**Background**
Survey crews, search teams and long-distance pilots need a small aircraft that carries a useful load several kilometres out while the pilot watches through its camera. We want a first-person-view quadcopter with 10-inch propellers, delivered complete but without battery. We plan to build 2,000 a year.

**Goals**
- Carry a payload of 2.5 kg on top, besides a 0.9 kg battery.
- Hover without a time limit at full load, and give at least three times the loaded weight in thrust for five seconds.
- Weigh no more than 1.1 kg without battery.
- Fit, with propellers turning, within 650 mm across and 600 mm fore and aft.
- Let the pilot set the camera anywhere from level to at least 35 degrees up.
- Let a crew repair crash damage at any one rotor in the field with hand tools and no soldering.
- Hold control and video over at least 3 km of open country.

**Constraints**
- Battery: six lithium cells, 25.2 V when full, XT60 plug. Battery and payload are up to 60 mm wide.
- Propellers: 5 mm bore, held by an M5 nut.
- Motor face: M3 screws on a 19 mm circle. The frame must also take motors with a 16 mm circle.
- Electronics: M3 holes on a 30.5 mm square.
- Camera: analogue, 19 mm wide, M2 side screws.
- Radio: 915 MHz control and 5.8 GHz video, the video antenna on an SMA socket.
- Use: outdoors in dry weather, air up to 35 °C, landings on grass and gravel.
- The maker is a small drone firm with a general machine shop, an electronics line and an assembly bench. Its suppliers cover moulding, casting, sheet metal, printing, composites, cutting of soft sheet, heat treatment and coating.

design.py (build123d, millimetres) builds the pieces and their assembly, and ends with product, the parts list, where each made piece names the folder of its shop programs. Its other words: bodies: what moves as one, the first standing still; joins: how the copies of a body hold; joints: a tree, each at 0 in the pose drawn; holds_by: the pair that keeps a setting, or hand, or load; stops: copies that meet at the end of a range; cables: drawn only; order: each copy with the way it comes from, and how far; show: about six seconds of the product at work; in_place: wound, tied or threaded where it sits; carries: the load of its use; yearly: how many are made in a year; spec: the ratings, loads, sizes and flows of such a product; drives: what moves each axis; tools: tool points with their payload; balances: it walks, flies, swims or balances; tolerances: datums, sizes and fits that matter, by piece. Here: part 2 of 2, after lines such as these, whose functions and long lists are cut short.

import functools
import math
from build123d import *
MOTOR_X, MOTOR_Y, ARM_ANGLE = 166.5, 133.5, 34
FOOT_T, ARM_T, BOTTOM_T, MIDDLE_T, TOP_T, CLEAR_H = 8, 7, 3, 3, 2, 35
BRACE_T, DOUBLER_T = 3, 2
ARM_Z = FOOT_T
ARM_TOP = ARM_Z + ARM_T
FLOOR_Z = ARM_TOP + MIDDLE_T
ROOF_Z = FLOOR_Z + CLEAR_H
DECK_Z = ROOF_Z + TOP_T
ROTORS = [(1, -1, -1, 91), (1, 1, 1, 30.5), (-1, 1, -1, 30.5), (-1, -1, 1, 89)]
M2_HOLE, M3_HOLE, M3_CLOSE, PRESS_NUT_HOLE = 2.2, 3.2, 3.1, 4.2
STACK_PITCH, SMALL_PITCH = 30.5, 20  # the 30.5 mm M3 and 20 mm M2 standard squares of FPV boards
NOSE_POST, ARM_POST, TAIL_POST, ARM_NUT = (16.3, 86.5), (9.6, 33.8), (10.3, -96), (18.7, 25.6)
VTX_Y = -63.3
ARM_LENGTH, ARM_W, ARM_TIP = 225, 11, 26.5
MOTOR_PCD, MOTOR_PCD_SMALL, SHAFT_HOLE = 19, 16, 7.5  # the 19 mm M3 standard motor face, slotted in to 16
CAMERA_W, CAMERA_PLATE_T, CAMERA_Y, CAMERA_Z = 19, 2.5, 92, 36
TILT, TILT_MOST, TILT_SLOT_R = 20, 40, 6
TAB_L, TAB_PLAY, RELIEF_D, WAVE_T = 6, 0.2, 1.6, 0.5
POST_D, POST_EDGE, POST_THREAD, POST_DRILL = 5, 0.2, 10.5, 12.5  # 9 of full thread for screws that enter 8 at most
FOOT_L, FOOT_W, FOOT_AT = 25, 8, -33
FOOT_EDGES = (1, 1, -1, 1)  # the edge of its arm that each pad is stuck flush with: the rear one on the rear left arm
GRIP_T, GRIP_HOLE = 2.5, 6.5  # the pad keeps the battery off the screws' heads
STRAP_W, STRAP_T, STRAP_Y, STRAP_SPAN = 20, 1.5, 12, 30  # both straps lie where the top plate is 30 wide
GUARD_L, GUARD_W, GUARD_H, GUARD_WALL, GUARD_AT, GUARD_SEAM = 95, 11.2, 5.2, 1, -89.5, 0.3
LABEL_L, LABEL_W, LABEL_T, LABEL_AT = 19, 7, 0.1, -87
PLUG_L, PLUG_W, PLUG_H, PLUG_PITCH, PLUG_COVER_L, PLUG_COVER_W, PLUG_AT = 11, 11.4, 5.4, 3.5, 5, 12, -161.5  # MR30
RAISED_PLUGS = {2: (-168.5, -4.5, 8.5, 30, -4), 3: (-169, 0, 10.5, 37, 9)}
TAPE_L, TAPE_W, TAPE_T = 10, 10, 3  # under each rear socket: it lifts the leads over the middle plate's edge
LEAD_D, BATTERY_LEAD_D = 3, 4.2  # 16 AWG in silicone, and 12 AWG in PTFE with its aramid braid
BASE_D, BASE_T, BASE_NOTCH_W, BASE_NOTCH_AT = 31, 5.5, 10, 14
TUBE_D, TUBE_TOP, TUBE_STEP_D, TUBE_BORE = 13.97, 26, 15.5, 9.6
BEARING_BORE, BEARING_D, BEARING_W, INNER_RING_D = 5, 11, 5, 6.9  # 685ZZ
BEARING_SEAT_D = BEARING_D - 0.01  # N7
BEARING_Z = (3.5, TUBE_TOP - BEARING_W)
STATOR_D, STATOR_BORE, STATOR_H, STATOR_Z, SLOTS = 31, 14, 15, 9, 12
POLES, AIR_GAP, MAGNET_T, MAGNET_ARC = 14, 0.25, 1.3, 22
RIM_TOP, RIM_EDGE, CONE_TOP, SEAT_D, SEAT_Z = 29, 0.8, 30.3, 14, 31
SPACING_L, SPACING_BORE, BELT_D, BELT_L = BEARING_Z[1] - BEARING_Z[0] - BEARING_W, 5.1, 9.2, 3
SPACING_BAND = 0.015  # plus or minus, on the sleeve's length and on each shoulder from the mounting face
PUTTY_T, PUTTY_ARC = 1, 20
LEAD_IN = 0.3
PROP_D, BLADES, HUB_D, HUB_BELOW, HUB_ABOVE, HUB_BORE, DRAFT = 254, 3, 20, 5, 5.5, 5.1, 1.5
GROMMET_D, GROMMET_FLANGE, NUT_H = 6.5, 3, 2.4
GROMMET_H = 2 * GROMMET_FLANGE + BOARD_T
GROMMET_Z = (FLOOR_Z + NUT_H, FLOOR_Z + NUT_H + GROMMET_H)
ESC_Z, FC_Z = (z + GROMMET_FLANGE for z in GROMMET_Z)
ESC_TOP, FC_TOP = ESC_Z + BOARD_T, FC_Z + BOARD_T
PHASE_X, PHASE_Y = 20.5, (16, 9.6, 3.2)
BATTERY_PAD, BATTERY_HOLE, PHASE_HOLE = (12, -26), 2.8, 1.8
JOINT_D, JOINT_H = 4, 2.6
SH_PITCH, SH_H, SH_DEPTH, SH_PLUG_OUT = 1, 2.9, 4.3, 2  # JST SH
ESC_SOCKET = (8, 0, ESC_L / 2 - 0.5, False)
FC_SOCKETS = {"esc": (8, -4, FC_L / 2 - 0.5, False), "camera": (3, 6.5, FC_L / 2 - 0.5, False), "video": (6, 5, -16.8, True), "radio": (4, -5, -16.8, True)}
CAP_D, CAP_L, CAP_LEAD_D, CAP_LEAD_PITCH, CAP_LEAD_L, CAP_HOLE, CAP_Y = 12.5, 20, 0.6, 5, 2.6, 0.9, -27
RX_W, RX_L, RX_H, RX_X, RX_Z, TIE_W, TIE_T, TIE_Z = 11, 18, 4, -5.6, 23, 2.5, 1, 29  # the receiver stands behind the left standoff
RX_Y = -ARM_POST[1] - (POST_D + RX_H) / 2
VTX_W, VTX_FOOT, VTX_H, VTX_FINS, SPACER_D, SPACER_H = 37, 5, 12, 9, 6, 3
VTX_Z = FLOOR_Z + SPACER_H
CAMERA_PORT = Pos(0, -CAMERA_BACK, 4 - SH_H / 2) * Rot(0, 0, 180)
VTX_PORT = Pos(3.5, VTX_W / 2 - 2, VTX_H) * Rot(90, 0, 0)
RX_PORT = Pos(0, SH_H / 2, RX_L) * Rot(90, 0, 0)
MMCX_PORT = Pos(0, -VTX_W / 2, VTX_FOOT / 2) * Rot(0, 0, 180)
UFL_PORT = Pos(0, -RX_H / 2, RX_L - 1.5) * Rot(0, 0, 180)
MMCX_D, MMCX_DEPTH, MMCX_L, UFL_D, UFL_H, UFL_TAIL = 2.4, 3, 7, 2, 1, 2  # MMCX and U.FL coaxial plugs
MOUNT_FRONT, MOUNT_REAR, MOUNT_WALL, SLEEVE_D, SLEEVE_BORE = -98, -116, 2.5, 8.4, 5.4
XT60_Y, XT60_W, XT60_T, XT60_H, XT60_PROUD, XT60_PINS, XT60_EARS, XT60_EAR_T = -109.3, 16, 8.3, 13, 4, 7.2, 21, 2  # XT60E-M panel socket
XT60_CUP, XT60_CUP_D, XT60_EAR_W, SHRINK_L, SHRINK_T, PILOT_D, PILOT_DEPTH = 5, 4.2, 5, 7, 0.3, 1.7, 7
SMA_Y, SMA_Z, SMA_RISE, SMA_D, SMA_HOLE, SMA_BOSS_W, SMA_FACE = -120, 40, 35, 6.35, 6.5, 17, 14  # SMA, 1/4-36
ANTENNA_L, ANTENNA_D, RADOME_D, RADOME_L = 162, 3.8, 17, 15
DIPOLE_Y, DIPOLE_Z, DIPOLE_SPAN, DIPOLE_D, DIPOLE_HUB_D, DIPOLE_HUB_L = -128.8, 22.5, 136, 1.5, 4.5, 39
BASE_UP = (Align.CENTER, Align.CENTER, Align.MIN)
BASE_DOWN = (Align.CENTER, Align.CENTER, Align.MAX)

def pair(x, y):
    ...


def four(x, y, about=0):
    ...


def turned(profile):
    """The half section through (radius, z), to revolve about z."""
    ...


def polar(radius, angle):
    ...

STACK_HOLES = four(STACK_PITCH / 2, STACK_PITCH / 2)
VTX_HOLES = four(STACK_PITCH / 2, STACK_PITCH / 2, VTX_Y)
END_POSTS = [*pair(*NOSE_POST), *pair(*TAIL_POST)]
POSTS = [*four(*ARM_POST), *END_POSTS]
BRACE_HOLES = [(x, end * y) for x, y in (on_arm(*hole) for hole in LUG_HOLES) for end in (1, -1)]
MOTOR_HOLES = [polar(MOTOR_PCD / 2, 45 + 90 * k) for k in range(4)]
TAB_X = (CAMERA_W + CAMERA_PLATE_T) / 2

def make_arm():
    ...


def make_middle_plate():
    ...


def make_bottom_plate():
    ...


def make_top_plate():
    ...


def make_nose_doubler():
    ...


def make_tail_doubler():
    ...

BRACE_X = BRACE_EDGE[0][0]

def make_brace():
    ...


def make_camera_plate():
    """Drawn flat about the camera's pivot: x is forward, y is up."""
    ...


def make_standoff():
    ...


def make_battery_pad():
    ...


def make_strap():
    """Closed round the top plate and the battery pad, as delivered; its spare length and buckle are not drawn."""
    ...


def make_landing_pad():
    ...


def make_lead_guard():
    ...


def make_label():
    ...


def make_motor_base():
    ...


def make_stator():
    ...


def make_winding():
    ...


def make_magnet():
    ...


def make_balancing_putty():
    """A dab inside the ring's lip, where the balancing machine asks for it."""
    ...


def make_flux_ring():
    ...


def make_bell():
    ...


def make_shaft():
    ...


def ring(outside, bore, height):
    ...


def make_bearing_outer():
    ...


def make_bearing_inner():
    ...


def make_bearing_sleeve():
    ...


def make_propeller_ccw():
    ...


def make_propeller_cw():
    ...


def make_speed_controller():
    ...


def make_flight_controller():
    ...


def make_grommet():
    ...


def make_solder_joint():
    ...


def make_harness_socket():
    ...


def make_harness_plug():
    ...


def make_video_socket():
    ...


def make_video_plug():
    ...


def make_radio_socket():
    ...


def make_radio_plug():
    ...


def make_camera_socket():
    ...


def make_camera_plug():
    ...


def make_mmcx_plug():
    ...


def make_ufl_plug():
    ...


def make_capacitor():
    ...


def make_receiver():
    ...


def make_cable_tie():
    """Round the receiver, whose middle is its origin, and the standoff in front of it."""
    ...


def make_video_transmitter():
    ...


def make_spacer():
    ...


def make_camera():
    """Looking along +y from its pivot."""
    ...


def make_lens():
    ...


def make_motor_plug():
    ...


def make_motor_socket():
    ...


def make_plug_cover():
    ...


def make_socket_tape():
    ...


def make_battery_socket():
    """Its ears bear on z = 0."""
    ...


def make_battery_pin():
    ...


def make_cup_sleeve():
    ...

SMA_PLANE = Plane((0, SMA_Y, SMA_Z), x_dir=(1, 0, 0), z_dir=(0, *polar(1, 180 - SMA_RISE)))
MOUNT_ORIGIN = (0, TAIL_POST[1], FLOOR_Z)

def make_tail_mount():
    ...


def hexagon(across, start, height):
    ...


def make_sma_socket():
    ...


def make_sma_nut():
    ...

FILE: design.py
def make_antenna_plug():
    with BuildPart() as plug:
        add(hexagon(8, 5, 6))
        Cylinder(SMA_D / 2, 9, align=BASE_UP, mode=Mode.SUBTRACT)
    return plug.part


def make_antenna_stem():
    with BuildPart() as stem:
        revolve(turned([(0, 11), (3, 11), (3, 21), (ANTENNA_D / 2, 25), (ANTENNA_D / 2, ANTENNA_L - RADOME_L), (0, ANTENNA_L - RADOME_L)]), Axis.Z)
    return stem.part


def make_antenna_cap():
    with BuildPart() as cap:
        with Locations((0, 0, ANTENNA_L)):
            Cylinder(RADOME_D / 2, RADOME_L, align=BASE_DOWN)
        fillet(cap.edges().filter_by(GeomType.CIRCLE), 2)
        with Locations((0, 0, ANTENNA_L)):
            Cylinder(RADOME_D / 2 - 3, 0.3, align=BASE_DOWN, mode=Mode.SUBTRACT)
    return cap.part


DIPOLE_STEM = 12


def make_t_antenna():
    with BuildPart() as antenna:
        with Locations(Rot(0, 90, 0)):
            Cylinder(DIPOLE_D / 2, DIPOLE_SPAN)
            Cylinder(DIPOLE_HUB_D / 2, DIPOLE_HUB_L)
            with Locations((0, 0, DIPOLE_SPAN / 2)):
                Cylinder(1.3, 16, align=BASE_DOWN)
            with Locations((0, 0, -DIPOLE_SPAN / 2)):
                Cylinder(1.2, 2.5, align=BASE_UP)
        chamfer([edge for edge in antenna.edges().filter_by(GeomType.CIRCLE) if math.isclose(edge.radius, DIPOLE_HUB_D / 2)], 1.1)
        with BuildSketch(Plane.XZ):
            Circle(1.9)
        extrude(amount=-DIPOLE_STEM)
    return antenna.part


# ---------------------------------------------------------------- Fasteners
def screw(d, length, head_d, head_h, crown, key):
    """A socket screw; crown is the diameter of a button head's top."""
    with BuildPart() as part:
        with BuildSketch(Plane.XZ):
            with BuildLine():
                rim = 0.15 * head_h if crown else head_h - 0.2
                top = (crown or head_d - 0.4) / 2
                Polyline((top, head_h), (0, head_h), (0, -length), (0.4 * d, -length), (d / 2, 0.1 * d - length), (d / 2, 0), (head_d / 2, 0), (head_d / 2, rim))
                RadiusArc((top, head_h), (head_d / 2, rim), 0.55 * head_d)
            make_face()
        revolve(axis=Axis.Z)
        add(hexagon(key, 0.4 * head_h, head_h), mode=Mode.SUBTRACT)
    return part.part


@functools.cache
def make_m3_screw(length):
    return screw(3, length, 5.7, 1.65, 2.5, 2)


def make_camera_screw():
    return screw(2, 6, 3.8, 2, 0, 1.5)


def make_socket_screw():
    with BuildPart() as part:
        revolve(turned([(0, -6.5), (0.2, -6.5), (1.1, -4.7), (1.1, 0), (2.1, 0), (2.1, 1.05), (1.4, 1.8), (0, 1.8)]), Axis.Z)
        with Locations((0, 0, 1.8)), PolarLocations(0, 2, angular_range=180):
            Box(2, 0.5, 1, align=BASE_DOWN, mode=Mode.SUBTRACT)
    return part.part


def nut(d, across, height, collar=0):
    with BuildPart() as part:
        corner = across / math.sqrt(3) + 0.05
        add(hexagon(across, 0, height))
        revolve(turned([(0, 0), (across / 2 - 0.1, 0), (corner, 0.1 * d), (corner, height - 0.1 * d), (across / 2 - 0.1, height), (0, height)]), Axis.Z, mode=Mode.INTERSECT)
        if collar:
            with Locations((0, 0, height)):
                Cone(0.47 * across, 0.4 * across, collar, align=BASE_UP)
        Hole(d / 2)
    return part.part


def make_stack_nut():
    return nut(3, 5.5, NUT_H)


def make_stack_locknut():
    return nut(3, 5.5, NUT_H, 1.6)


FLANGE_D, FLANGE_T, PROP_NUT_H = 11.8, 1, 5.3  # DIN 6926 M5


def make_propeller_nut():
    with BuildPart() as part:
        add(nut(5, 8, PROP_NUT_H, 1.8))
        revolve(turned([(2.5, 0), (FLANGE_D / 2, 0), (FLANGE_D / 2, FLANGE_T), (3.9, FLANGE_T + 0.7), (2.5, FLANGE_T + 0.7)]), Axis.Z)
    return part.part


def make_press_nut():
    with BuildPart() as part:
        revolve(turned([(1.5, -0.9), (PRESS_NUT_HOLE / 2, -0.9), (PRESS_NUT_HOLE / 2, 0), (3.15, 0), (3.15, 1.5), (1.5, 1.5)]), Axis.Z)
    return part.part


WASHER_T = 0.5


def make_shaft_washer():
    return ring(7, M3_HOLE, WASHER_T)


def make_camera_washer():
    return ring(5, M2_HOLE, WAVE_T)


# ---------------------------------------------------------------- Places
OVER = Rot(180, 0, 0)
STATIONS = [Location((side * MOTOR_X, end * MOTOR_Y, ARM_TOP), math.degrees(math.atan2(*(end * polar(1, ARM_ANGLE)[1], side * polar(1, ARM_ANGLE)[0])))) for side, end, _, _ in ROTORS]
ARMS = [at * (Pos(0, 0, -ARM_T) if side == end else OVER) for at, (side, end, _, _) in zip(STATIONS, ROTORS)]
SPINDLES = [Location((side * MOTOR_X, end * MOTOR_Y, ARM_TOP), angle) for side, end, _, angle in ROTORS]
BLADE_Z = SEAT_Z + HUB_BELOW
TAPED = [n for n in range(1, len(ROTORS) + 1) if n not in RAISED_PLUGS]


def plug_place(n):
    if n in TAPED:
        return STATIONS[n - 1] * Pos(PLUG_AT, 0, TAPE_T)
    x, y, z, pitch, turn = RAISED_PLUGS[n]
    return STATIONS[n - 1] * Location((x, y, z), turn) * Rot(0, pitch, 0) * Pos(0, 0, -PLUG_H / 2)


PLUGS = [plug_place(n) for n in range(1, len(ROTORS) + 1)]
CAMERA = Pos(0, CAMERA_Y, CAMERA_Z) * Rot(TILT, 0, 0)
PHASE_PADS = [(side * PHASE_X, end * y) for side, end, _, _ in ROTORS for y in PHASE_Y]


def socket_place(socket, z):
    _, x, y, upright = socket
    return Pos(x, y + SH_H / 2, z + SH_DEPTH) * Rot(90, 0, 0) if upright else Pos(x, y, z)


TRANSMITTER, RECEIVER = Pos(0, VTX_Y, VTX_Z), Pos(RX_X, RX_Y, RX_Z)
# The two ends of each signal lead
HARNESS_ENDS = [socket_place(ESC_SOCKET, ESC_TOP), socket_place(FC_SOCKETS["esc"], FC_TOP)]
CAMERA_ENDS, VIDEO_ENDS, RADIO_ENDS = ([socket_place(FC_SOCKETS[name], FC_TOP), far] for name, far in (
    ("camera", CAMERA * CAMERA_PORT), ("video", TRANSMITTER * VTX_PORT), ("radio", RECEIVER * RX_PORT)))
CAMERA_SEATS = [CAMERA * Pos(s * (CAMERA_W / 2 + CAMERA_PLATE_T), 0, z) * Rot(0, 90 * s, 0) for z in (0, -TILT_SLOT_R) for s in (1, -1)]
CUP_TOP = ROOF_Z + XT60_PROUD - XT60_H


def copies(piece, places):
    return [place * piece for place in places]


def at_height(points, z, turn=Location()):
    return [Pos(x, y, z) * turn for x, y in points]


def each(frames, *places):
    return [frame * place for frame in frames for place in places]


if __name__ == "__main__":
    assembly = Compound(children=[
        Pos(0, 0, ARM_TOP) * make_middle_plate(),  # Middle plate-1
        Pos(0, 0, ARM_Z - BOTTOM_T) * make_bottom_plate(),  # Bottom plate-1
        Pos(0, 0, ROOF_Z) * make_top_plate(),  # Top plate-1
        Pos(0, 0, ARM_TOP - DOUBLER_T) * make_nose_doubler(),  # Nose doubler-1
        Pos(0, 0, ARM_TOP - DOUBLER_T) * make_tail_doubler(),  # Tail doubler-1
        *copies(make_arm(), ARMS),  # Arm
        *copies(make_brace(), [Rot(0, 0, a) * Pos(BRACE_X, 0, ARM_Z - BRACE_T) for a in (0, 180)]),  # Brace
        *copies(make_camera_plate(), [Location(Plane((x - CAMERA_PLATE_T / 2, CAMERA_Y, CAMERA_Z), (0, 1, 0), (1, 0, 0))) for x in (TAB_X, -TAB_X)]),  # Camera plate
        *copies(make_standoff(), at_height(POSTS, FLOOR_Z)),  # Standoff
        *copies(make_press_nut(), at_height(four(*ARM_NUT), FLOOR_Z) + at_height([(s * x, y) for s in (1, -1) for x, y in BRACE_HOLES], ARM_Z - BRACE_T, OVER)),  # Press nut
        *copies(make_m3_screw(16), at_height(four(*ARM_NUT), ARM_Z - BOTTOM_T, OVER)),  # Outer arm screw
        *copies(make_m3_screw(20), at_height(four(*ARM_POST), ARM_Z - BOTTOM_T, OVER)),  # Inner arm screw
        *copies(make_m3_screw(12), at_height([(s * x, y) for s in (1, -1) for x, y in BRACE_HOLES], ARM_TOP)),  # Brace screw
        *copies(make_m3_screw(10), at_height(END_POSTS, ARM_TOP - DOUBLER_T, OVER)),  # Doubler screw
        *copies(make_m3_screw(10), at_height(POSTS, DECK_Z)),  # Top screw
        Pos(0, 0, DECK_Z) * make_battery_pad(),  # Battery pad-1
        *copies(make_strap(), at_height([(0, STRAP_Y), (0, -STRAP_Y)], (ROOF_Z + DECK_Z + GRIP_T) / 2)),  # Strap
        *copies(make_landing_pad(), [at * Pos(FOOT_AT, edge * (ARM_W - FOOT_W) / 2, -ARM_TOP) for at, edge in zip(STATIONS, FOOT_EDGES)]),  # Landing pad
        *copies(make_lead_guard(), each(STATIONS, Pos(GUARD_AT, 0, GUARD_H / 2))),  # Lead guard
        *copies(make_label(), each(STATIONS, Pos(LABEL_AT, 0, GUARD_H))),  # Label
        *copies(make_socket_tape(), [STATIONS[n - 1] * Pos(PLUG_AT - TAPE_L / 2, 0, 0) for n in TAPED]),  # Socket tape
        *copies(make_motor_plug(), PLUGS),  # Motor plug
        *copies(make_motor_socket(), PLUGS),  # Motor socket
        *copies(make_plug_cover(), each(PLUGS, Location(), Rot(0, 0, 180))),  # Plug cover
        *copies(make_motor_base(), STATIONS),  # Motor base
        *copies(make_m3_screw(12), each(STATIONS, *at_height(MOTOR_HOLES, -ARM_T, OVER))),  # Motor screw
        *copies(make_stator(), each(STATIONS, Pos(0, 0, STATOR_Z))),  # Stator
        *copies(make_winding(), each(STATIONS, Pos(0, 0, STATOR_Z))),  # Winding
        *copies(make_bearing_outer(), each(STATIONS, *(Pos(0, 0, z) for z in BEARING_Z))),  # Bearing outer ring
        *copies(make_bearing_inner(), each(SPINDLES, *(Pos(0, 0, z) for z in BEARING_Z))),  # Bearing inner ring
        *copies(make_shaft(), SPINDLES),  # Shaft
        *copies(make_bell(), SPINDLES),  # Bell
        *copies(make_flux_ring(), SPINDLES),  # Flux ring
        *copies(make_magnet(), each(SPINDLES, *(Location((0, 0, STATOR_Z), 360 * k / POLES - MAGNET_ARC / 2) for k in range(POLES)))),  # Magnet
        *copies(make_balancing_putty(), each(SPINDLES, Rot(0, 0, -PUTTY_ARC / 2))),  # Balancing putty
        *copies(make_bearing_sleeve(), each(SPINDLES, Pos(0, 0, BEARING_Z[0] + BEARING_W))),  # Bearing sleeve
        *copies(make_shaft_washer(), each(SPINDLES, Pos(0, 0, BEARING_Z[0] - WASHER_T))),  # Shaft washer
        *copies(make_m3_screw(6), each(SPINDLES, Pos(0, 0, BEARING_Z[0] - WASHER_T) * OVER)),  # Shaft screw
        *copies(make_propeller_cw(), each(SPINDLES[0::2], Pos(0, 0, BLADE_Z))),  # Clockwise propeller
        *copies(make_propeller_ccw(), each(SPINDLES[1::2], Pos(0, 0, BLADE_Z))),  # Anticlockwise propeller
        *copies(make_propeller_nut(), each(SPINDLES, Pos(0, 0, BLADE_Z + HUB_ABOVE))),  # Propeller nut
        *copies(make_m3_screw(25), at_height(STACK_HOLES, ARM_TOP, OVER)),  # Stack screw
        *copies(make_stack_nut(), at_height(STACK_HOLES, FLOOR_Z)),  # Stack nut
        *copies(make_grommet(), [place for z in GROMMET_Z for place in at_height(STACK_HOLES, z)]),  # Grommet
        *copies(make_stack_locknut(), at_height(STACK_HOLES, GROMMET_Z[1] + GROMMET_H)),  # Stack locknut
        Pos(0, 0, ESC_Z) * make_speed_controller(),  # Speed controller-1
        Pos(0, 0, FC_Z) * make_flight_controller(),  # Flight controller-1
        *copies(make_solder_joint(), at_height(PHASE_PADS + pair(*BATTERY_PAD), ESC_TOP)),  # Solder joint
        *copies(make_harness_socket(), HARNESS_ENDS),  # Harness socket
        *copies(make_harness_plug(), HARNESS_ENDS),  # Harness plug
        VIDEO_ENDS[0] * make_video_socket(),  # Video socket-1
        *copies(make_video_plug(), VIDEO_ENDS),  # Video plug
        RADIO_ENDS[0] * make_radio_socket(),  # Radio socket-1
        *copies(make_radio_plug(), RADIO_ENDS),  # Radio plug
        CAMERA_ENDS[0] * make_camera_socket(),  # Camera socket-1
        *copies(make_camera_plug(), CAMERA_ENDS),  # Camera plug
        Pos(0, CAP_Y, ESC_TOP) * make_capacitor(),  # Capacitor-1
        RECEIVER * make_receiver(),  # Receiver-1
        RECEIVER * UFL_PORT * make_ufl_plug(),  # UFL plug-1
        Pos(RX_X, RX_Y, TIE_Z) * make_cable_tie(),  # Cable tie-1
        *copies(make_spacer(), at_height(VTX_HOLES, FLOOR_Z)),  # Spacer
        TRANSMITTER * make_video_transmitter(),  # Video transmitter-1
        TRANSMITTER * MMCX_PORT * make_mmcx_plug(),  # MMCX plug-1
        *copies(make_m3_screw(10), at_height(VTX_HOLES, ARM_TOP, OVER)),  # Transmitter screw
        CAMERA * make_camera(),  # Camera-1
        CAMERA * make_lens(),  # Lens-1
        *copies(make_camera_washer(), CAMERA_SEATS),  # Camera washer
        *copies(make_camera_screw(), each(CAMERA_SEATS, Pos(0, 0, WAVE_T))),  # Camera screw
        Pos(MOUNT_ORIGIN) * make_tail_mount(),  # Tail mount-1
        Pos(0, XT60_Y, ROOF_Z) * make_battery_socket(),  # Battery socket-1
        *copies(make_battery_pin(), at_height(pair(XT60_PINS / 2, XT60_Y), ROOF_Z)),  # Battery pin
        *copies(make_cup_sleeve(), at_height(pair(XT60_PINS / 2, XT60_Y), CUP_TOP - SHRINK_L)),  # Cup sleeve
        *copies(make_socket_screw(), at_height(pair(XT60_EARS / 2, XT60_Y), ROOF_Z + XT60_EAR_T)),  # Socket screw
        SMA_PLANE.location * make_sma_socket(),  # SMA socket-1
        SMA_PLANE.location * make_sma_nut(),  # SMA nut-1
        SMA_PLANE.location * make_antenna_plug(),  # Antenna plug-1
        SMA_PLANE.location * make_antenna_stem(),  # Antenna stem-1
        SMA_PLANE.location * make_antenna_cap(),  # Antenna cap-1
        Pos(0, DIPOLE_Y, DIPOLE_Z) * make_t_antenna(),  # T antenna-1
    ])


# ---------------------------------------------------------------- The product
def names(piece, *numbers):
    return [f"{piece}-{n}" for n in numbers]


def every(piece, count):
    return names(piece, *range(1, count + 1))


def of_motor(piece, n, count):
    return names(piece, *range(count * (n - 1) + 1, count * n + 1))


def propeller_of(n):
    return f"{'Clockwise' if n % 2 else 'Anticlockwise'} propeller-{(n + 1) // 2}"


def rotor_of(n):
    return [*(f"{piece}-{n}" for piece in ("Shaft", "Bell", "Flux ring", "Balancing putty", "Bearing sleeve", "Shaft washer", "Shaft screw", "Propeller nut")), propeller_of(n),
            *of_motor("Magnet", n, POLES), *of_motor("Bearing inner ring", n, 2)]


def made(name, material, finish, **more):
    return {name: {"folder": name.lower().replace(" ", "_"), "material": material, "finish": finish, **more}}


def bought(name, what, finish, grams=None, **more):
    return {name: {"bought": what, "finish": finish, **({"grams": grams} if grams else {}), **more}}


def thread(male, d, pitch, start, end):
    return {"male": male, "d": d, "pitch": pitch, "from": list(start), "to": list(end)}


def put(pieces, way=None, travel=30):
    return {"put": [pieces] if isinstance(pieces, str) else pieces, **({"from": list(way), "travel": travel} if way else {})}


def via(point, way=None, body="frame", frame=Location()):
    """A point of a cable, and the way that it runs there."""
    at = (frame * Pos(*point)).position
    along = [] if way is None else [[round(v, 3) for v in ((frame * Pos(Vector(point) + Vector(way))).position - at).normalized()]]
    return [body, [round(v, 2) for v in at], *along]


def cable(d, colour, *through):
    return {"d": d, "finish": f"{colour} rubber", "through": list(through)}


def in_cover(n, k, sense):
    """Lead k on its way through the outer (1) or inner (-1) cover of motor n's plug pair."""
    ends = sorted((sense * PLUG_L / 2, sense * (PLUG_L / 2 + PLUG_COVER_L)), reverse=True)
    return [via((x, k * PLUG_PITCH, PLUG_H / 2), LEFT, frame=PLUGS[n - 1]) for x in ends]


def motor_leads(n):
    """Three phases from the winding, through the guard, up to the plug."""
    low = GUARD_H / 2
    return [cable(LEAD_D, "black", *(via((x, k * LEAD_D, z), way, frame=STATIONS[n - 1]) for x, z, way in (
        (-12.5, 5.6, (-1, 0, -0.8)), (-21.3, low, LEFT), (GUARD_AT + GUARD_L / 2, low, LEFT), (GUARD_AT - GUARD_L / 2, low, LEFT))), *in_cover(n, k, 1)) for k in (-1, 0, 1)]


# The ways from a socket to its three pads, as points and directions in the front right quarter: each lead passes over the joints of those before it
REAR_WAYS = [[((20, 27, 24), (-0.23, -0.76, 0.61)), ((20.2, PHASE_Y[0] + 1.5, 27.3), (0.13, -1, -0.08))],
             [((19.8, 33.4, 22), (-0.52, -0.73, 0.44)), ((18.3, 26.9, 27.5), (0.2, -0.7, 0.69)), ((20.1, 19.5, 30.6), (0.17, -1, 0.02)),
              ((21.1, PHASE_Y[1] + 0.9, 27.6), (0, -0.85, -0.53))],
             [((16.1, 33.8, 23.9), (-0.32, -0.71, 0.63)), ((18.6, 22.5, 33.2), (0.43, -0.85, 0.3)), ((21.1, 12, 32.2), (0, -0.91, -0.41)),
              ((21, PHASE_Y[2] + 1, 27.6), (0, -0.83, -0.56))]]
# From the raised front sockets the leads are bent once, at 7 mm radius, round the stack's nut and down to their pads; the controller's settings give each motor its sense
FRONT_WAYS = {2: [[((19.6, 20.9, 33.1), (0, -0.96, 0.29)), ((20.1, 15.6, 33.2), (0.15, -0.95, -0.27)), ((21, PHASE_Y[1] - 0.4, 27.6), (0.05, -0.41, -0.91))],
                  [((18.3, 21.6, 35.9), (0.28, -0.87, 0.41)), ((20.9, 11.8, 35.5), (0.05, -0.9, -0.43)), ((20.8, PHASE_Y[2] + 0.9, 27.6), (0, -0.59, -0.8))],
                  [((15.7, 28.2, 31.1), (-0.22, -0.97, 0.07)), ((16.7, 21, 30), (0.47, -0.82, -0.33)), ((20.8, PHASE_Y[0] + 0.8, 27.6), (0.72, -0.56, -0.42))]],
              3: [[((16.7, 24.5, 37.3), (0.12, -0.95, 0.3)), ((20.4, 15.8, 36.6), (0.43, -0.75, -0.5)), ((21, PHASE_Y[1] - 0.2, 27.6), (-0.3, -0.23, -0.92))],
                  [((15, 24, 40), (0.37, -0.85, 0.39)), ((23, 13.5, 37.8), (0.47, -0.54, -0.7)), ((21.3, PHASE_Y[2] + 0.8, 27.2), (-0.56, -0.75, -0.36))],  # under the USB plug
                  [((14.8, 30.8, 39.7), (0.34, -0.83, 0.44)), ((21.8, 19.3, 36.6), (0.24, -0.6, -0.76)), ((20.9, PHASE_Y[0], 27.6), (-0.36, 0.04, -0.93))]]}


def phase_leads(n):
    """Three phases from a motor's socket to the speed controller."""
    side, end, _, _ = ROTORS[n - 1]
    return [cable(LEAD_D, "black", *in_cover(n, side * end * k, -1), *(via((side * x, end * y, z), (side * u, end * v, w)) for (x, y, z), (u, v, w) in way))
            for k, way in zip((-1, 0, 1), FRONT_WAYS.get(n, REAR_WAYS))]

def battery_lead(side, colour):
    """Down from its cup, out between the mount's sleeves, over the transmitter and round the standoff to its pad."""
    x, bend, high = XT60_PINS / 2, 13, VTX_Z + VTX_H + 9.5
    y, z = XT60_Y + bend, CUP_TOP - XT60_CUP  # the middle of the first bend
    rise = math.degrees(math.acos((z + bend - high) / (2 * bend)))
    crest = y + 2 * polar(bend, rise)[1]
    points = [*(((x, y + polar(bend, a)[1], z - polar(bend, a)[0]), (0, *polar(1, a))) for a in (-90, -67.5, -45, -22.5, 0, rise / 3, 2 * rise / 3, rise)),
              *(((x, crest - polar(bend, a)[1], high - bend + polar(bend, a)[0]), (0, *polar(1, a))) for a in (2 * rise / 3, rise / 3, 0)),
              ((8.9, -54, 41.3), (0.48, 0.87, -0.15)), ((14.9, -36.3, 35.9), (-0.07, 0.91, -0.41)),
              ((BATTERY_PAD[0] - 0.4, BATTERY_PAD[1] - 0.5, ESC_TOP + JOINT_H), (-0.23, 0.57, -0.79))]
    return cable(BATTERY_LEAD_D, colour, *(via((side * x, y, z), (side * u, v, w)) for (x, y, z), (u, v, w) in points))


def signal_lead(ends, colours, between, far_body="frame", far_order=1):
    """Wires side by side from plug to plug, through the points between."""
    wires = []
    for pin, colour in enumerate(colours):
        across = (pin - (len(colours) - 1) / 2) * SH_PITCH
        wires.append(cable(0.9, colour, via((across, SH_PLUG_OUT, SH_H / 2), FORWARD, frame=ends[0]), *(via((x + across, y, z), way) for (x, y, z), way in between),
                           via((far_order * across, SH_PLUG_OUT, SH_H / 2), AFT, far_body, ends[1])))
    return wires


def signal_wires():
    return [*signal_lead(HARNESS_ENDS, ("black", "red", "yellow", "green", "white", "white", "white", "white"),
                         [((-0.4, 26.3, 27.6), (-0.25, 0.7, 0.7)), ((-1.6, 27.4, 30.3), (-0.4, 0, 1)), ((-2.8, 26.3, 33), (-0.3, -0.7, 0.7))]),
            *signal_lead(CAMERA_ENDS, ("red", "black", "yellow"), [((4, 34, 36), (-0.2, 1, 0.2)), ((0, 55, 42), FORWARD)], "camera", -1),
            *signal_lead(VIDEO_ENDS, ("red", "red", "black", "black", "yellow", "green"), [((4, -25, 47.5), AFT), ((3.5, -38, 47.5), AFT)]),
            *signal_lead(RADIO_ENDS, ("orange", "black", "yellow", "blue"), [((-4.6, -25, 47.5), AFT), ((-4.8, -33.5, 47.8), AFT)])]


MOTORS = range(1, 5)
UP, DOWN, RIGHT, LEFT, FORWARD, AFT = (0, 0, 1), (0, 0, -1), (1, 0, 0), (-1, 0, 0), (0, 1, 0), (0, -1, 0)
ALONG_ANTENNA = tuple(SMA_PLANE.z_dir)
# Arms, braces and all plates are routed from cured T300 carbon-epoxy sheet of 60 GPa and 500 MPa in bending, with matt woven faces.
# Its plies lie at 0 and 90 degrees to each piece's length. It conducts: cut edges are broken by hand, and sealed with a wipe of thin epoxy
LAMINATE = "3K carbon-fibre laminate"
CARBON, ANODISED, BLACK_STEEL, NYLON = "#2b2b2d plastic", "#1e1e20 anodised", "blackened steel", "white plastic"
MOTOR_KIT = "frameless outrunner motor 3115 12N14P 900 rpm/V 25 V 60 A, 7 turns in delta, magnets N42SH"
MR30, XT60, CAMERA_UNIT = "MR30 3-pole connector pair", "XT60E-M panel socket 60 A", "FPV camera 19 mm 1200 TVL 5 V 0.6 W"
SMA, VIDEO_ANTENNA = "SMA bulkhead socket with nut", "5.8 GHz circular antenna 160 mm with SMA plug"
# Each rotor would give its full thrust, in newtons, at 65 A and its loaded speed. The firmware holds each channel to 50 A for five seconds, then to 27 A;
# hovering with battery and payload takes 10.7 N, 0.16 N m and 16 A
VOLTS, TORQUE_CONSTANT, STEADY_AMPS, CHANNEL_AMPS, PEAK_AMPS, LOADED_RPM = 25.2, 0.0106, 27, 60, 50, 15900
THRUST, PAYLOAD_KG, BATTERY_KG, HOVER_AMPS = 45, 2.5, 0.9, 27  # the battery's current in that hover


def motor_steps(n):
    """The glued rotor is balanced with putty to 0.2 g mm, grade G6.3 at its loaded speed, before it goes into its bearings."""
    low, high = zip(of_motor("Bearing outer ring", n, 2), of_motor("Bearing inner ring", n, 2))
    return [{"group": f"rotor {n}", "steps": [put(f"Bell-{n}"), put(f"Shaft-{n}", DOWN, 30), put(f"Flux ring-{n}", DOWN), put(of_motor("Magnet", n, POLES), DOWN),
                                              put(f"Balancing putty-{n}", DOWN)]},
            {"group": f"motor {n}", "steps": [put(f"Motor base-{n}"), put(list(low), DOWN, 15), put(f"Bearing sleeve-{n}", UP, 25), put(list(high), UP, 15),
                                              put([f"Stator-{n}", f"Winding-{n}"], UP), put(f"@rotor {n}", UP, 35),
                                              put(f"Shaft washer-{n}", DOWN, 10), put(f"Shaft screw-{n}", DOWN, 15)]},
            put(f"@motor {n}", UP), put(of_motor("Motor screw", n, 4), DOWN, 20)]


product = {
    "name": "10-inch FPV quadcopter",
    "yearly": 2000,
    "pieces": {
        **{name: made(name, LAMINATE, CARBON)[name] for name in ("Arm", "Middle plate", "Bottom plate", "Top plate", "Nose doubler", "Tail doubler", "Brace", "Camera plate")},
        **made("Standoff", "aluminium 6061-T6", ANODISED,
               threads=[thread(False, 3, 0.5, (0, 0, 0), (0, 0, POST_THREAD)), thread(False, 3, 0.5, (0, 0, CLEAR_H), (0, 0, CLEAR_H - POST_THREAD))]),
        **made("Battery pad", "rubber", "#1c1c1c rubber"),
        **made("Landing pad", "foam", "black foam"),
        **made("Lead guard", "PC", "#303032 plastic"),
        **made("Motor base", "aluminium 6061-T6", ANODISED),
        **made("Bell", "aluminium 7075-T6", ANODISED),
        **made("Flux ring", "mild steel S235", "#28282a paint"),
        **made("Shaft", "stainless steel 420", "stainless steel"),
        **made("Bearing sleeve", "aluminium 6061-T6", "aluminium"),
        **made("Clockwise propeller", "PA6-GF30", "#2e2f32 plastic"),
        **made("Anticlockwise propeller", "PA6-GF30", "#2e2f32 plastic"),
        **made("Tail mount", "PA12", "#232325 plastic"),
        **made("Speed controller", "FR4", "black plastic"),
        **made("Flight controller", "FR4", "black plastic"),
        **bought("Stator", MOTOR_KIT, "#4c5a3a paint", 33, material="electrical steel M270-35A"),
        **bought("Winding", MOTOR_KIT, "copper", 20, material="copper"),
        **bought("Magnet", MOTOR_KIT, "nickel", 0.92),
        **bought("Bearing outer ring", "BEARING 685", "steel"),
        **bought("Bearing inner ring", "BEARING 685", "steel"),
        **bought("Balancing putty", "epoxy balancing putty, one dab", "blue plastic", 0.02),
        **bought("Shaft washer", "ISO7089 M3", "steel"),
        **{name: {"bought": f"ISO7380 M3x{length}", "finish": BLACK_STEEL} for name, length in (
            ("Outer arm screw", 16), ("Inner arm screw", 20), ("Brace screw", 12), ("Doubler screw", 10), ("Top screw", 10), ("Motor screw", 12), ("Shaft screw", 6),
            ("Stack screw", 25), ("Transmitter screw", 10))},
        **bought("Camera screw", "ISO4762 M2x6", BLACK_STEEL),
        **bought("Socket screw", "TAPPING 2.2x6.5", "zinc steel"),
        **bought("Camera washer", "DIN137 M2", BLACK_STEEL),
        **bought("Press nut", "CLINCH M3", "zinc steel"),  # the broaching kind, whose knurled shank cuts into the laminate
        **bought("Stack nut", "ISO4032 M3", BLACK_STEEL),
        **bought("Stack locknut", "ISO10511 M3", "zinc steel"),
        **bought("Propeller nut", "flanged nylon-insert nut DIN 6926 M5", BLACK_STEEL, 2, threads=[thread(False, 5, 0.8, (0, 0, 0), (0, 0, PROP_NUT_H))]),
        **bought("Grommet", "silicone grommet M3 for a 4 mm hole", "blue rubber", 0.2, material="silicone"),
        **bought("Spacer", "nylon spacer M3 6 x 3", "black plastic", 0.07, material="PA6"),
        **bought("Label", "self-adhesive label 19 x 7", "white plastic", 0.02, material="PET"),
        **bought("Motor plug", MR30, "#f0c850 plastic", 1.2, material="PA6"),
        **bought("Motor socket", MR30, "#f0c850 plastic", 1.1, material="PA6"),
        **bought("Plug cover", MR30, "#58585a plastic", 0.25, material="PA6"),
        **bought("Socket tape", "double-sided foam tape 3 mm, 10 x 10", "black foam", 0.05, material="foam"),
        **bought("Solder joint", "solder SAC305, one wire joint", "tin", 0.2),
        **{f"{name} {half}": {"bought": f"JST SH {ways}-pole {half}", "finish": NYLON, "grams": 0.02 * ways, "material": "PA6"}
           for name, ways in (("Harness", 8), ("Video", 6), ("Radio", 4), ("Camera", 3)) for half in ("socket", "plug")},
        **bought("MMCX plug", "MMCX plug on the SMA socket's lead", "gold", 0.4, material="brass C360"),
        **bought("UFL plug", "U.FL plug on the T antenna's lead", "gold", 0.05, material="phosphor bronze"),
        **bought("Capacitor", "low-ESR capacitor 1000 uF 35 V 12.5 x 20", "black plastic", 4),
        **bought("Receiver", "915 MHz radio receiver 5 V 0.5 W in shrink sleeve", "white plastic", 1.5),
        **bought("Cable tie", "cable tie 2.5 x 100", "black plastic", 0.2, material="PA6", flexible=True),
        **bought("Strap", "hook-and-loop strap 20 x 500 with buckle and rubber keeper, 200 N", "black plastic", 12, material="PA6", flexible=True),
        **bought("Video transmitter", "5.8 GHz video transmitter 9 V, 2.5 W output, with heat sink", ANODISED, 22, material="aluminium 6061-T6",
                 threads=[thread(False, 3, 0.5, (x, y, 0), (x, y, VTX_FOOT)) for x, y in STACK_HOLES]),
        **bought("Camera", CAMERA_UNIT, "black plastic", 8,
                 threads=[thread(False, 2, 0.4, (s * CAMERA_W / 2, 0, z), (s * (CAMERA_W / 2 - 4.5), 0, z)) for z in (0, -TILT_SLOT_R) for s in (1, -1)]),
        **bought("Lens", CAMERA_UNIT, "clear", 0.3, material="glass"),
        **bought("Battery socket", XT60, "#f0a020 plastic", 1.5, material="PA6"),
        **bought("Battery pin", XT60, "gold", 1.3, material="brass C360"),
        **bought("Cup sleeve", "heat-shrink sleeve 6 mm, 7 long", "black rubber", 0.04, material="rubber"),
        **bought("SMA socket", SMA, "gold", 3, material="brass C360", threads=[thread(True, SMA_D, 0.706, (0, 0, 9), (0, 0, -MOUNT_WALL))]),
        **bought("SMA nut", "SMA flange nut 1/4-36", "gold", 0.6, material="brass C360", threads=[thread(False, SMA_D, 0.706, (0, 0, 0), (0, 0, 2.5))]),
        **bought("Antenna plug", VIDEO_ANTENNA, "gold", 2, material="brass C360", threads=[thread(False, SMA_D, 0.706, (0, 0, 5), (0, 0, 9))]),
        **bought("Antenna stem", VIDEO_ANTENNA, "#222224 plastic", 6),
        **bought("Antenna cap", VIDEO_ANTENNA, "#b01820 plastic", 3),
        **bought("T antenna", "915 MHz T antenna 136 mm", "#222224 plastic", 3),
    },
    "bodies": {"frame": ["Middle plate-1"], **{f"rotor {n}": rotor_of(n) for n in MOTORS},
               "camera": ["Camera-1", "Lens-1", "Camera plug-2", *every("Camera screw", 4), *every("Camera washer", 4)]},
    "joins": [
        *([nut_, "Middle plate-1", "press"] for nut_ in every("Press nut", 4)),
        *([f"Press nut-{5 + k}", f"Brace-{1 + k // 4}", "press"] for k in range(8)),
        # Medium thread lock, which a key undoes
        *([screw_, tapped, "glue"] for screw_, tapped in (
            *zip(every("Outer arm screw", 4) + every("Brace screw", 8), every("Press nut", 12)), *zip(every("Inner arm screw", 4) + every("Doubler screw", 4), every("Standoff", 8)),
            *zip(every("Shaft screw", 4), every("Shaft", 4)), *((screw_, f"Motor base-{n}") for n in MOTORS for screw_ in of_motor("Motor screw", n, 4)))),
        # Pads, guards, labels and the rear motors' sockets are stuck on with tape, and peel off for a repair
        ["Battery pad-1", "Top plate-1", "glue"],
        *([tape, piece, "glue"] for tape, n in zip(every("Socket tape", len(TAPED)), TAPED) for piece in (f"Arm-{n}", f"Motor socket-{n}")),
        *(join for n in MOTORS for join in (
            *([f"{piece}-{n}", f"Arm-{n}", "glue"] for piece in ("Landing pad", "Lead guard")),
            [f"Label-{n}", f"Lead guard-{n}", "glue"],
            [f"Stator-{n}", f"Motor base-{n}", "glue"],
            [f"Shaft-{n}", f"Bell-{n}", "press"],
            [f"Flux ring-{n}", f"Bell-{n}", "glue"],
            *([piece, f"Flux ring-{n}", "glue"] for piece in (*of_motor("Magnet", n, POLES), f"Balancing putty-{n}")),
            *([outer, f"Motor base-{n}", "press"] for outer in of_motor("Bearing outer ring", n, 2)))),
        *([piece, "Speed controller-1", "solder"] for piece in (*every("Solder joint", 14), "Harness socket-1", "Capacitor-1")),
        *([piece, "Flight controller-1", "solder"] for piece in ("Harness socket-2", "Video socket-1", "Radio socket-1", "Camera socket-1")),
        *([plug, socket, "press"] for plug, socket in (
            *zip(every("Harness plug", 2), every("Harness socket", 2)), *((f"{name} plug-1", f"{name} socket-1") for name in ("Video", "Radio", "Camera")),
            ("Video plug-2", "Video transmitter-1"), ("MMCX plug-1", "Video transmitter-1"),
            ("Radio plug-2", "Receiver-1"), ("UFL plug-1", "Receiver-1"), ("Camera plug-2", "Camera-1"))),
        *([sleeve, pin, "press"] for sleeve, pin in zip(every("Cup sleeve", 2), every("Battery pin", 2))),  # shrunk on
        ["Cable tie-1", "Standoff-4", "tie"], ["Cable tie-1", "Receiver-1", "tie"],
        *([strap, "Top plate-1", "tie"] for strap in every("Strap", 2)),
        ["T antenna-1", "Tail mount-1", "snap"],
    ],
    "joints": [
        *({"name": f"rotor {n}", "type": "hinge", "on": "frame", "moves": f"rotor {n}", "at": [side * MOTOR_X, end * MOTOR_Y, ARM_TOP + STATOR_Z + STATOR_H / 2], "axis": [0, 0, sense]}
          for n, (side, end, sense, _) in zip(MOTORS, ROTORS)),
        {"name": "camera tilt", "type": "hinge", "on": "frame", "moves": "camera", "at": [0, CAMERA_Y, CAMERA_Z], "axis": [1, 0, 0], "range": [-TILT, TILT_MOST - TILT],
         "holds_by": ["Camera-1", "Camera plate-1"]},  # set with its four screws eased, then clamped between the plates
    ],
    "stops": [{"joint": "camera tilt", "at": at, "between": ["Camera screw-3", "Camera plate-1"]} for at in (-TILT, TILT_MOST - TILT)],
    "drives": [{"joint": f"rotor {n}", "by": [f"Stator-{n}", of_motor("Magnet", n, POLES)[0]], "rated": round(TORQUE_CONSTANT * STEADY_AMPS, 2),
                "peak": round(TORQUE_CONSTANT * PEAK_AMPS, 2), "speed": 6 * LOADED_RPM, "brake": False} for n in MOTORS],
    "tools": [{"on": "Battery pad-1", "at": [0, 0, DECK_Z + GRIP_T], "payload_kg": PAYLOAD_KG}],
    "balances": True,
    "tolerances": {
        "Motor base": {"general": "ISO 2768-mK", "datums": [[TUBE_STEP_D / 2, 0, 0], [TUBE_D / 2, 0, STATOR_Z + STATOR_H / 2]],
                       "features": [{"at": [(TUBE_BORE + BEARING_SEAT_D) / 4, 0, z], "place": SPACING_BAND} for z in (BEARING_Z[0] + BEARING_W, BEARING_Z[1])]},
        "Bearing sleeve": {"general": "ISO 2768-mK", "datums": [[INNER_RING_D / 2 - LEAD_IN, 0, 0], [SPACING_BORE / 2, 0, SPACING_L / 2]],
                           "features": [{"at": [INNER_RING_D / 2 - LEAD_IN, 0, SPACING_L], "place": SPACING_BAND}]},
    },
    "carries": [{"on": ["Battery pad-1"], "newtons": math.ceil(9.81 * (PAYLOAD_KG + BATTERY_KG))}],  # strapped round the top plate
    # Battery rail, 25.2 V, 60 A steady (27 A in a loaded hover) and 200 A for five seconds: XT60 socket, two braided 12 AWG leads, speed controller with its capacitor and
    # suppressor. There is no fuse: the controller reads its shunts, throttles back to 60 A after five seconds, and shuts its gates at 333 A. Pulling the plug,
    # disarming by radio or losing the signal stops the rotors.
    # Motors 1 to 4, held by the firmware to 27 A steady and 50 A for five seconds: channels 1 to 4 of the speed controller, three 16 AWG leads each through an MR30 pair. They have no brakes,
    # encoders or fans. A lead carries 13 A rms in a loaded hover, and 22 A at the rail's limit: climbs and bursts are over the plugs' ratings in still air (MR30 15 A,
    # XT60 60 A), and count on the airstream.
    # Battery rail, 0.6 A, with four throttle signals, current and telemetry: the eight-wire harness to the flight controller.
    # 3.3 V, 0.1 A of 0.3, on the speed controller: its four processors. All step-down converters bear 60 V.
    # 5 V, 0.4 A of 3, from the flight controller: camera (three wires, with video) and receiver (four wires, with its serial port).
    # 9 V, 1.1 A of 2, from the flight controller: video transmitter (six wires: supply and ground doubled, video and control).
    # 3.3 V, 0.2 A of 0.6, on the flight controller, from the 5 V rail or from USB through a diode each: processor, gyroscope, barometer, overlay and log memory.
    # A coaxial lead joins each radio to its antenna: by an MMCX plug at the transmitter, a U.FL plug at the receiver
    "cables": [
        *(lead for n in MOTORS for lead in motor_leads(n)),
        *(lead for n in MOTORS for lead in phase_leads(n)),
        battery_lead(-1, "red"), battery_lead(1, "black"),
        *signal_wires(),
        cable(1.8, "brown", via((0, MMCX_L, 0), FORWARD, frame=TRANSMITTER * MMCX_PORT), via((0, 0, -9), UP, frame=SMA_PLANE.location)),
        cable(1.1, "grey", via((0, 1.3 * UFL_H, -UFL_TAIL), DOWN, frame=RECEIVER * UFL_PORT), via((RX_X, -42.7, 34.85), (0, -1, -1)), via((RX_X, -45.6, 33.75), (0, -1, 0.05)),
              via((-7.5, -79, 34.8), AFT), via((-7.5, -84, 32.6), (0, -1, -1)), via((-7.3, -87, 24), (0.1, -0.4, -1)), via((-3.5, -93.5, 19.6), (0.45, -1, -0.1)),
              via((0, DIPOLE_Y + DIPOLE_STEM + 4, DIPOLE_Z), AFT), via((0, DIPOLE_Y + DIPOLE_STEM, DIPOLE_Z), AFT)),
    ],
    "order": [
        put("Middle plate-1"), put(every("Press nut", 4), UP), put(every("Stack screw", 4), DOWN), put(every("Stack nut", 4), UP),
        put(every("Arm", 4), DOWN), put("Bottom plate-1", DOWN), put(every("Outer arm screw", 4), DOWN), put(every("Inner arm screw", 4), DOWN), put(every("Standoff", 4), UP),
        *(step for n in (1, 2) for step in ({"group": f"brace {n}", "steps": [put(f"Brace-{n}"), put(of_motor("Press nut", n + 1, 4), DOWN)]}, put(f"@brace {n}", DOWN))),
        put(every("Brace screw", 8), UP),
        put(every("Spacer", 4), UP), put("Video transmitter-1", UP), put(every("Transmitter screw", 4), DOWN),
        {"group": "camera", "steps": [put(["Camera-1", "Lens-1"]), put("Camera plug-2", (0, *polar(-1, TILT)), 5),
                                      put("Camera plate-1", RIGHT), put("Camera plate-2", LEFT), put(names("Camera washer", 1, 3), RIGHT), put(names("Camera washer", 2, 4), LEFT),
                                      put(names("Camera screw", 1, 3), RIGHT), put(names("Camera screw", 2, 4), LEFT)]},
        put("@camera", UP), put(["Nose doubler-1", "Tail doubler-1"], DOWN), put(every("Doubler screw", 4), DOWN), put(names("Standoff", 5, 6, 7, 8), UP),
        *(step for n in MOTORS for step in motor_steps(n)),
        put(every("Lead guard", 4), UP), put(every("Label", 4), UP), put(every("Socket tape", len(TAPED)), UP),
        *(put([f"Motor plug-{n}", f"Motor socket-{n}", *of_motor("Plug cover", n, 2)], UP) for n in MOTORS),
        # The battery leads are soldered into their cups and sleeved on the bench, and go down through the mount ahead of the socket
        {"group": "battery lead", "steps": [put(["Battery socket-1", *every("Battery pin", 2)]), put(every("Cup sleeve", 2), DOWN, 10)]},
        {"group": "tail", "steps": [put("Tail mount-1"), put("SMA socket-1", [-v for v in ALONG_ANTENNA], 45), put("SMA nut-1", ALONG_ANTENNA),
                                    put("@battery lead", UP), put(every("Socket screw", 2), UP)]},
        put("@tail", UP, 45), put("MMCX plug-1", AFT, 5), put("T antenna-1", AFT),
        {"group": "speed controller", "steps": [put("Speed controller-1"), put("Harness socket-1", UP), put(every("Grommet", 4), UP), put("Capacitor-1", UP)]},
        # All fourteen leads are soldered to the open board, from above
        put("@speed controller", UP), put(every("Solder joint", 14), UP), put("Harness plug-1", FORWARD, 5),
        {"group": "receiver", "steps": [put("Receiver-1"), put("UFL plug-1", AFT, 5)]}, put("@receiver", UP), {"put": ["Cable tie-1"], "in_place": "tied"},
        {"group": "flight controller", "steps": [put("Flight controller-1"), put(["Harness socket-2", "Video socket-1", "Radio socket-1", "Camera socket-1"], UP),
                                                 put(names("Grommet", 5, 6, 7, 8), UP)]},
        put("@flight controller", UP), put(every("Stack locknut", 4), UP),
        put(["Harness plug-2", "Camera plug-1"], FORWARD, 5), put([*every("Video plug", 2), *every("Radio plug", 2)], UP, 5),
        put("Top plate-1", UP), put(every("Top screw", 8), UP), put("Battery pad-1", UP), put(every("Landing pad", 4), DOWN),
        {"put": every("Strap", 2), "in_place": "tied"},
        put(["Antenna plug-1", "Antenna stem-1", "Antenna cap-1"], ALONG_ANTENNA),
        put([propeller_of(n) for n in MOTORS], UP), put(every("Propeller nut", 4), UP),
    ],
    "show": [
        {"move": {"camera tilt": -TILT}, "seconds": 0.7}, {"move": {"camera tilt": TILT_MOST - TILT}, "seconds": 1},
        {"move": {f"rotor {n}": 360 for n in MOTORS}, "seconds": 1.3, "steady": True},
        {"move": {f"rotor {n}": 2160 for n in MOTORS}, "seconds": 2, "steady": True},
        # The clockwise pair runs faster: the aircraft yaws
        {"move": {f"rotor {n}": 3600 if n % 2 else 2880 for n in MOTORS}, "seconds": 1.2, "steady": True},
    ],
    "spec": {"grams": 867, "volts": VOLTS, "mates": [["Middle plate-1", f"holes {STACK_PITCH}"], ["Arm-1", f"PCD {MOTOR_PCD}"]],
             "loads": [{"on": "Motor base-1", "newtons": THRUST, "way": list(UP), "at": [MOTOR_X, -MOTOR_Y, ARM_TOP + BASE_T]}]},
}
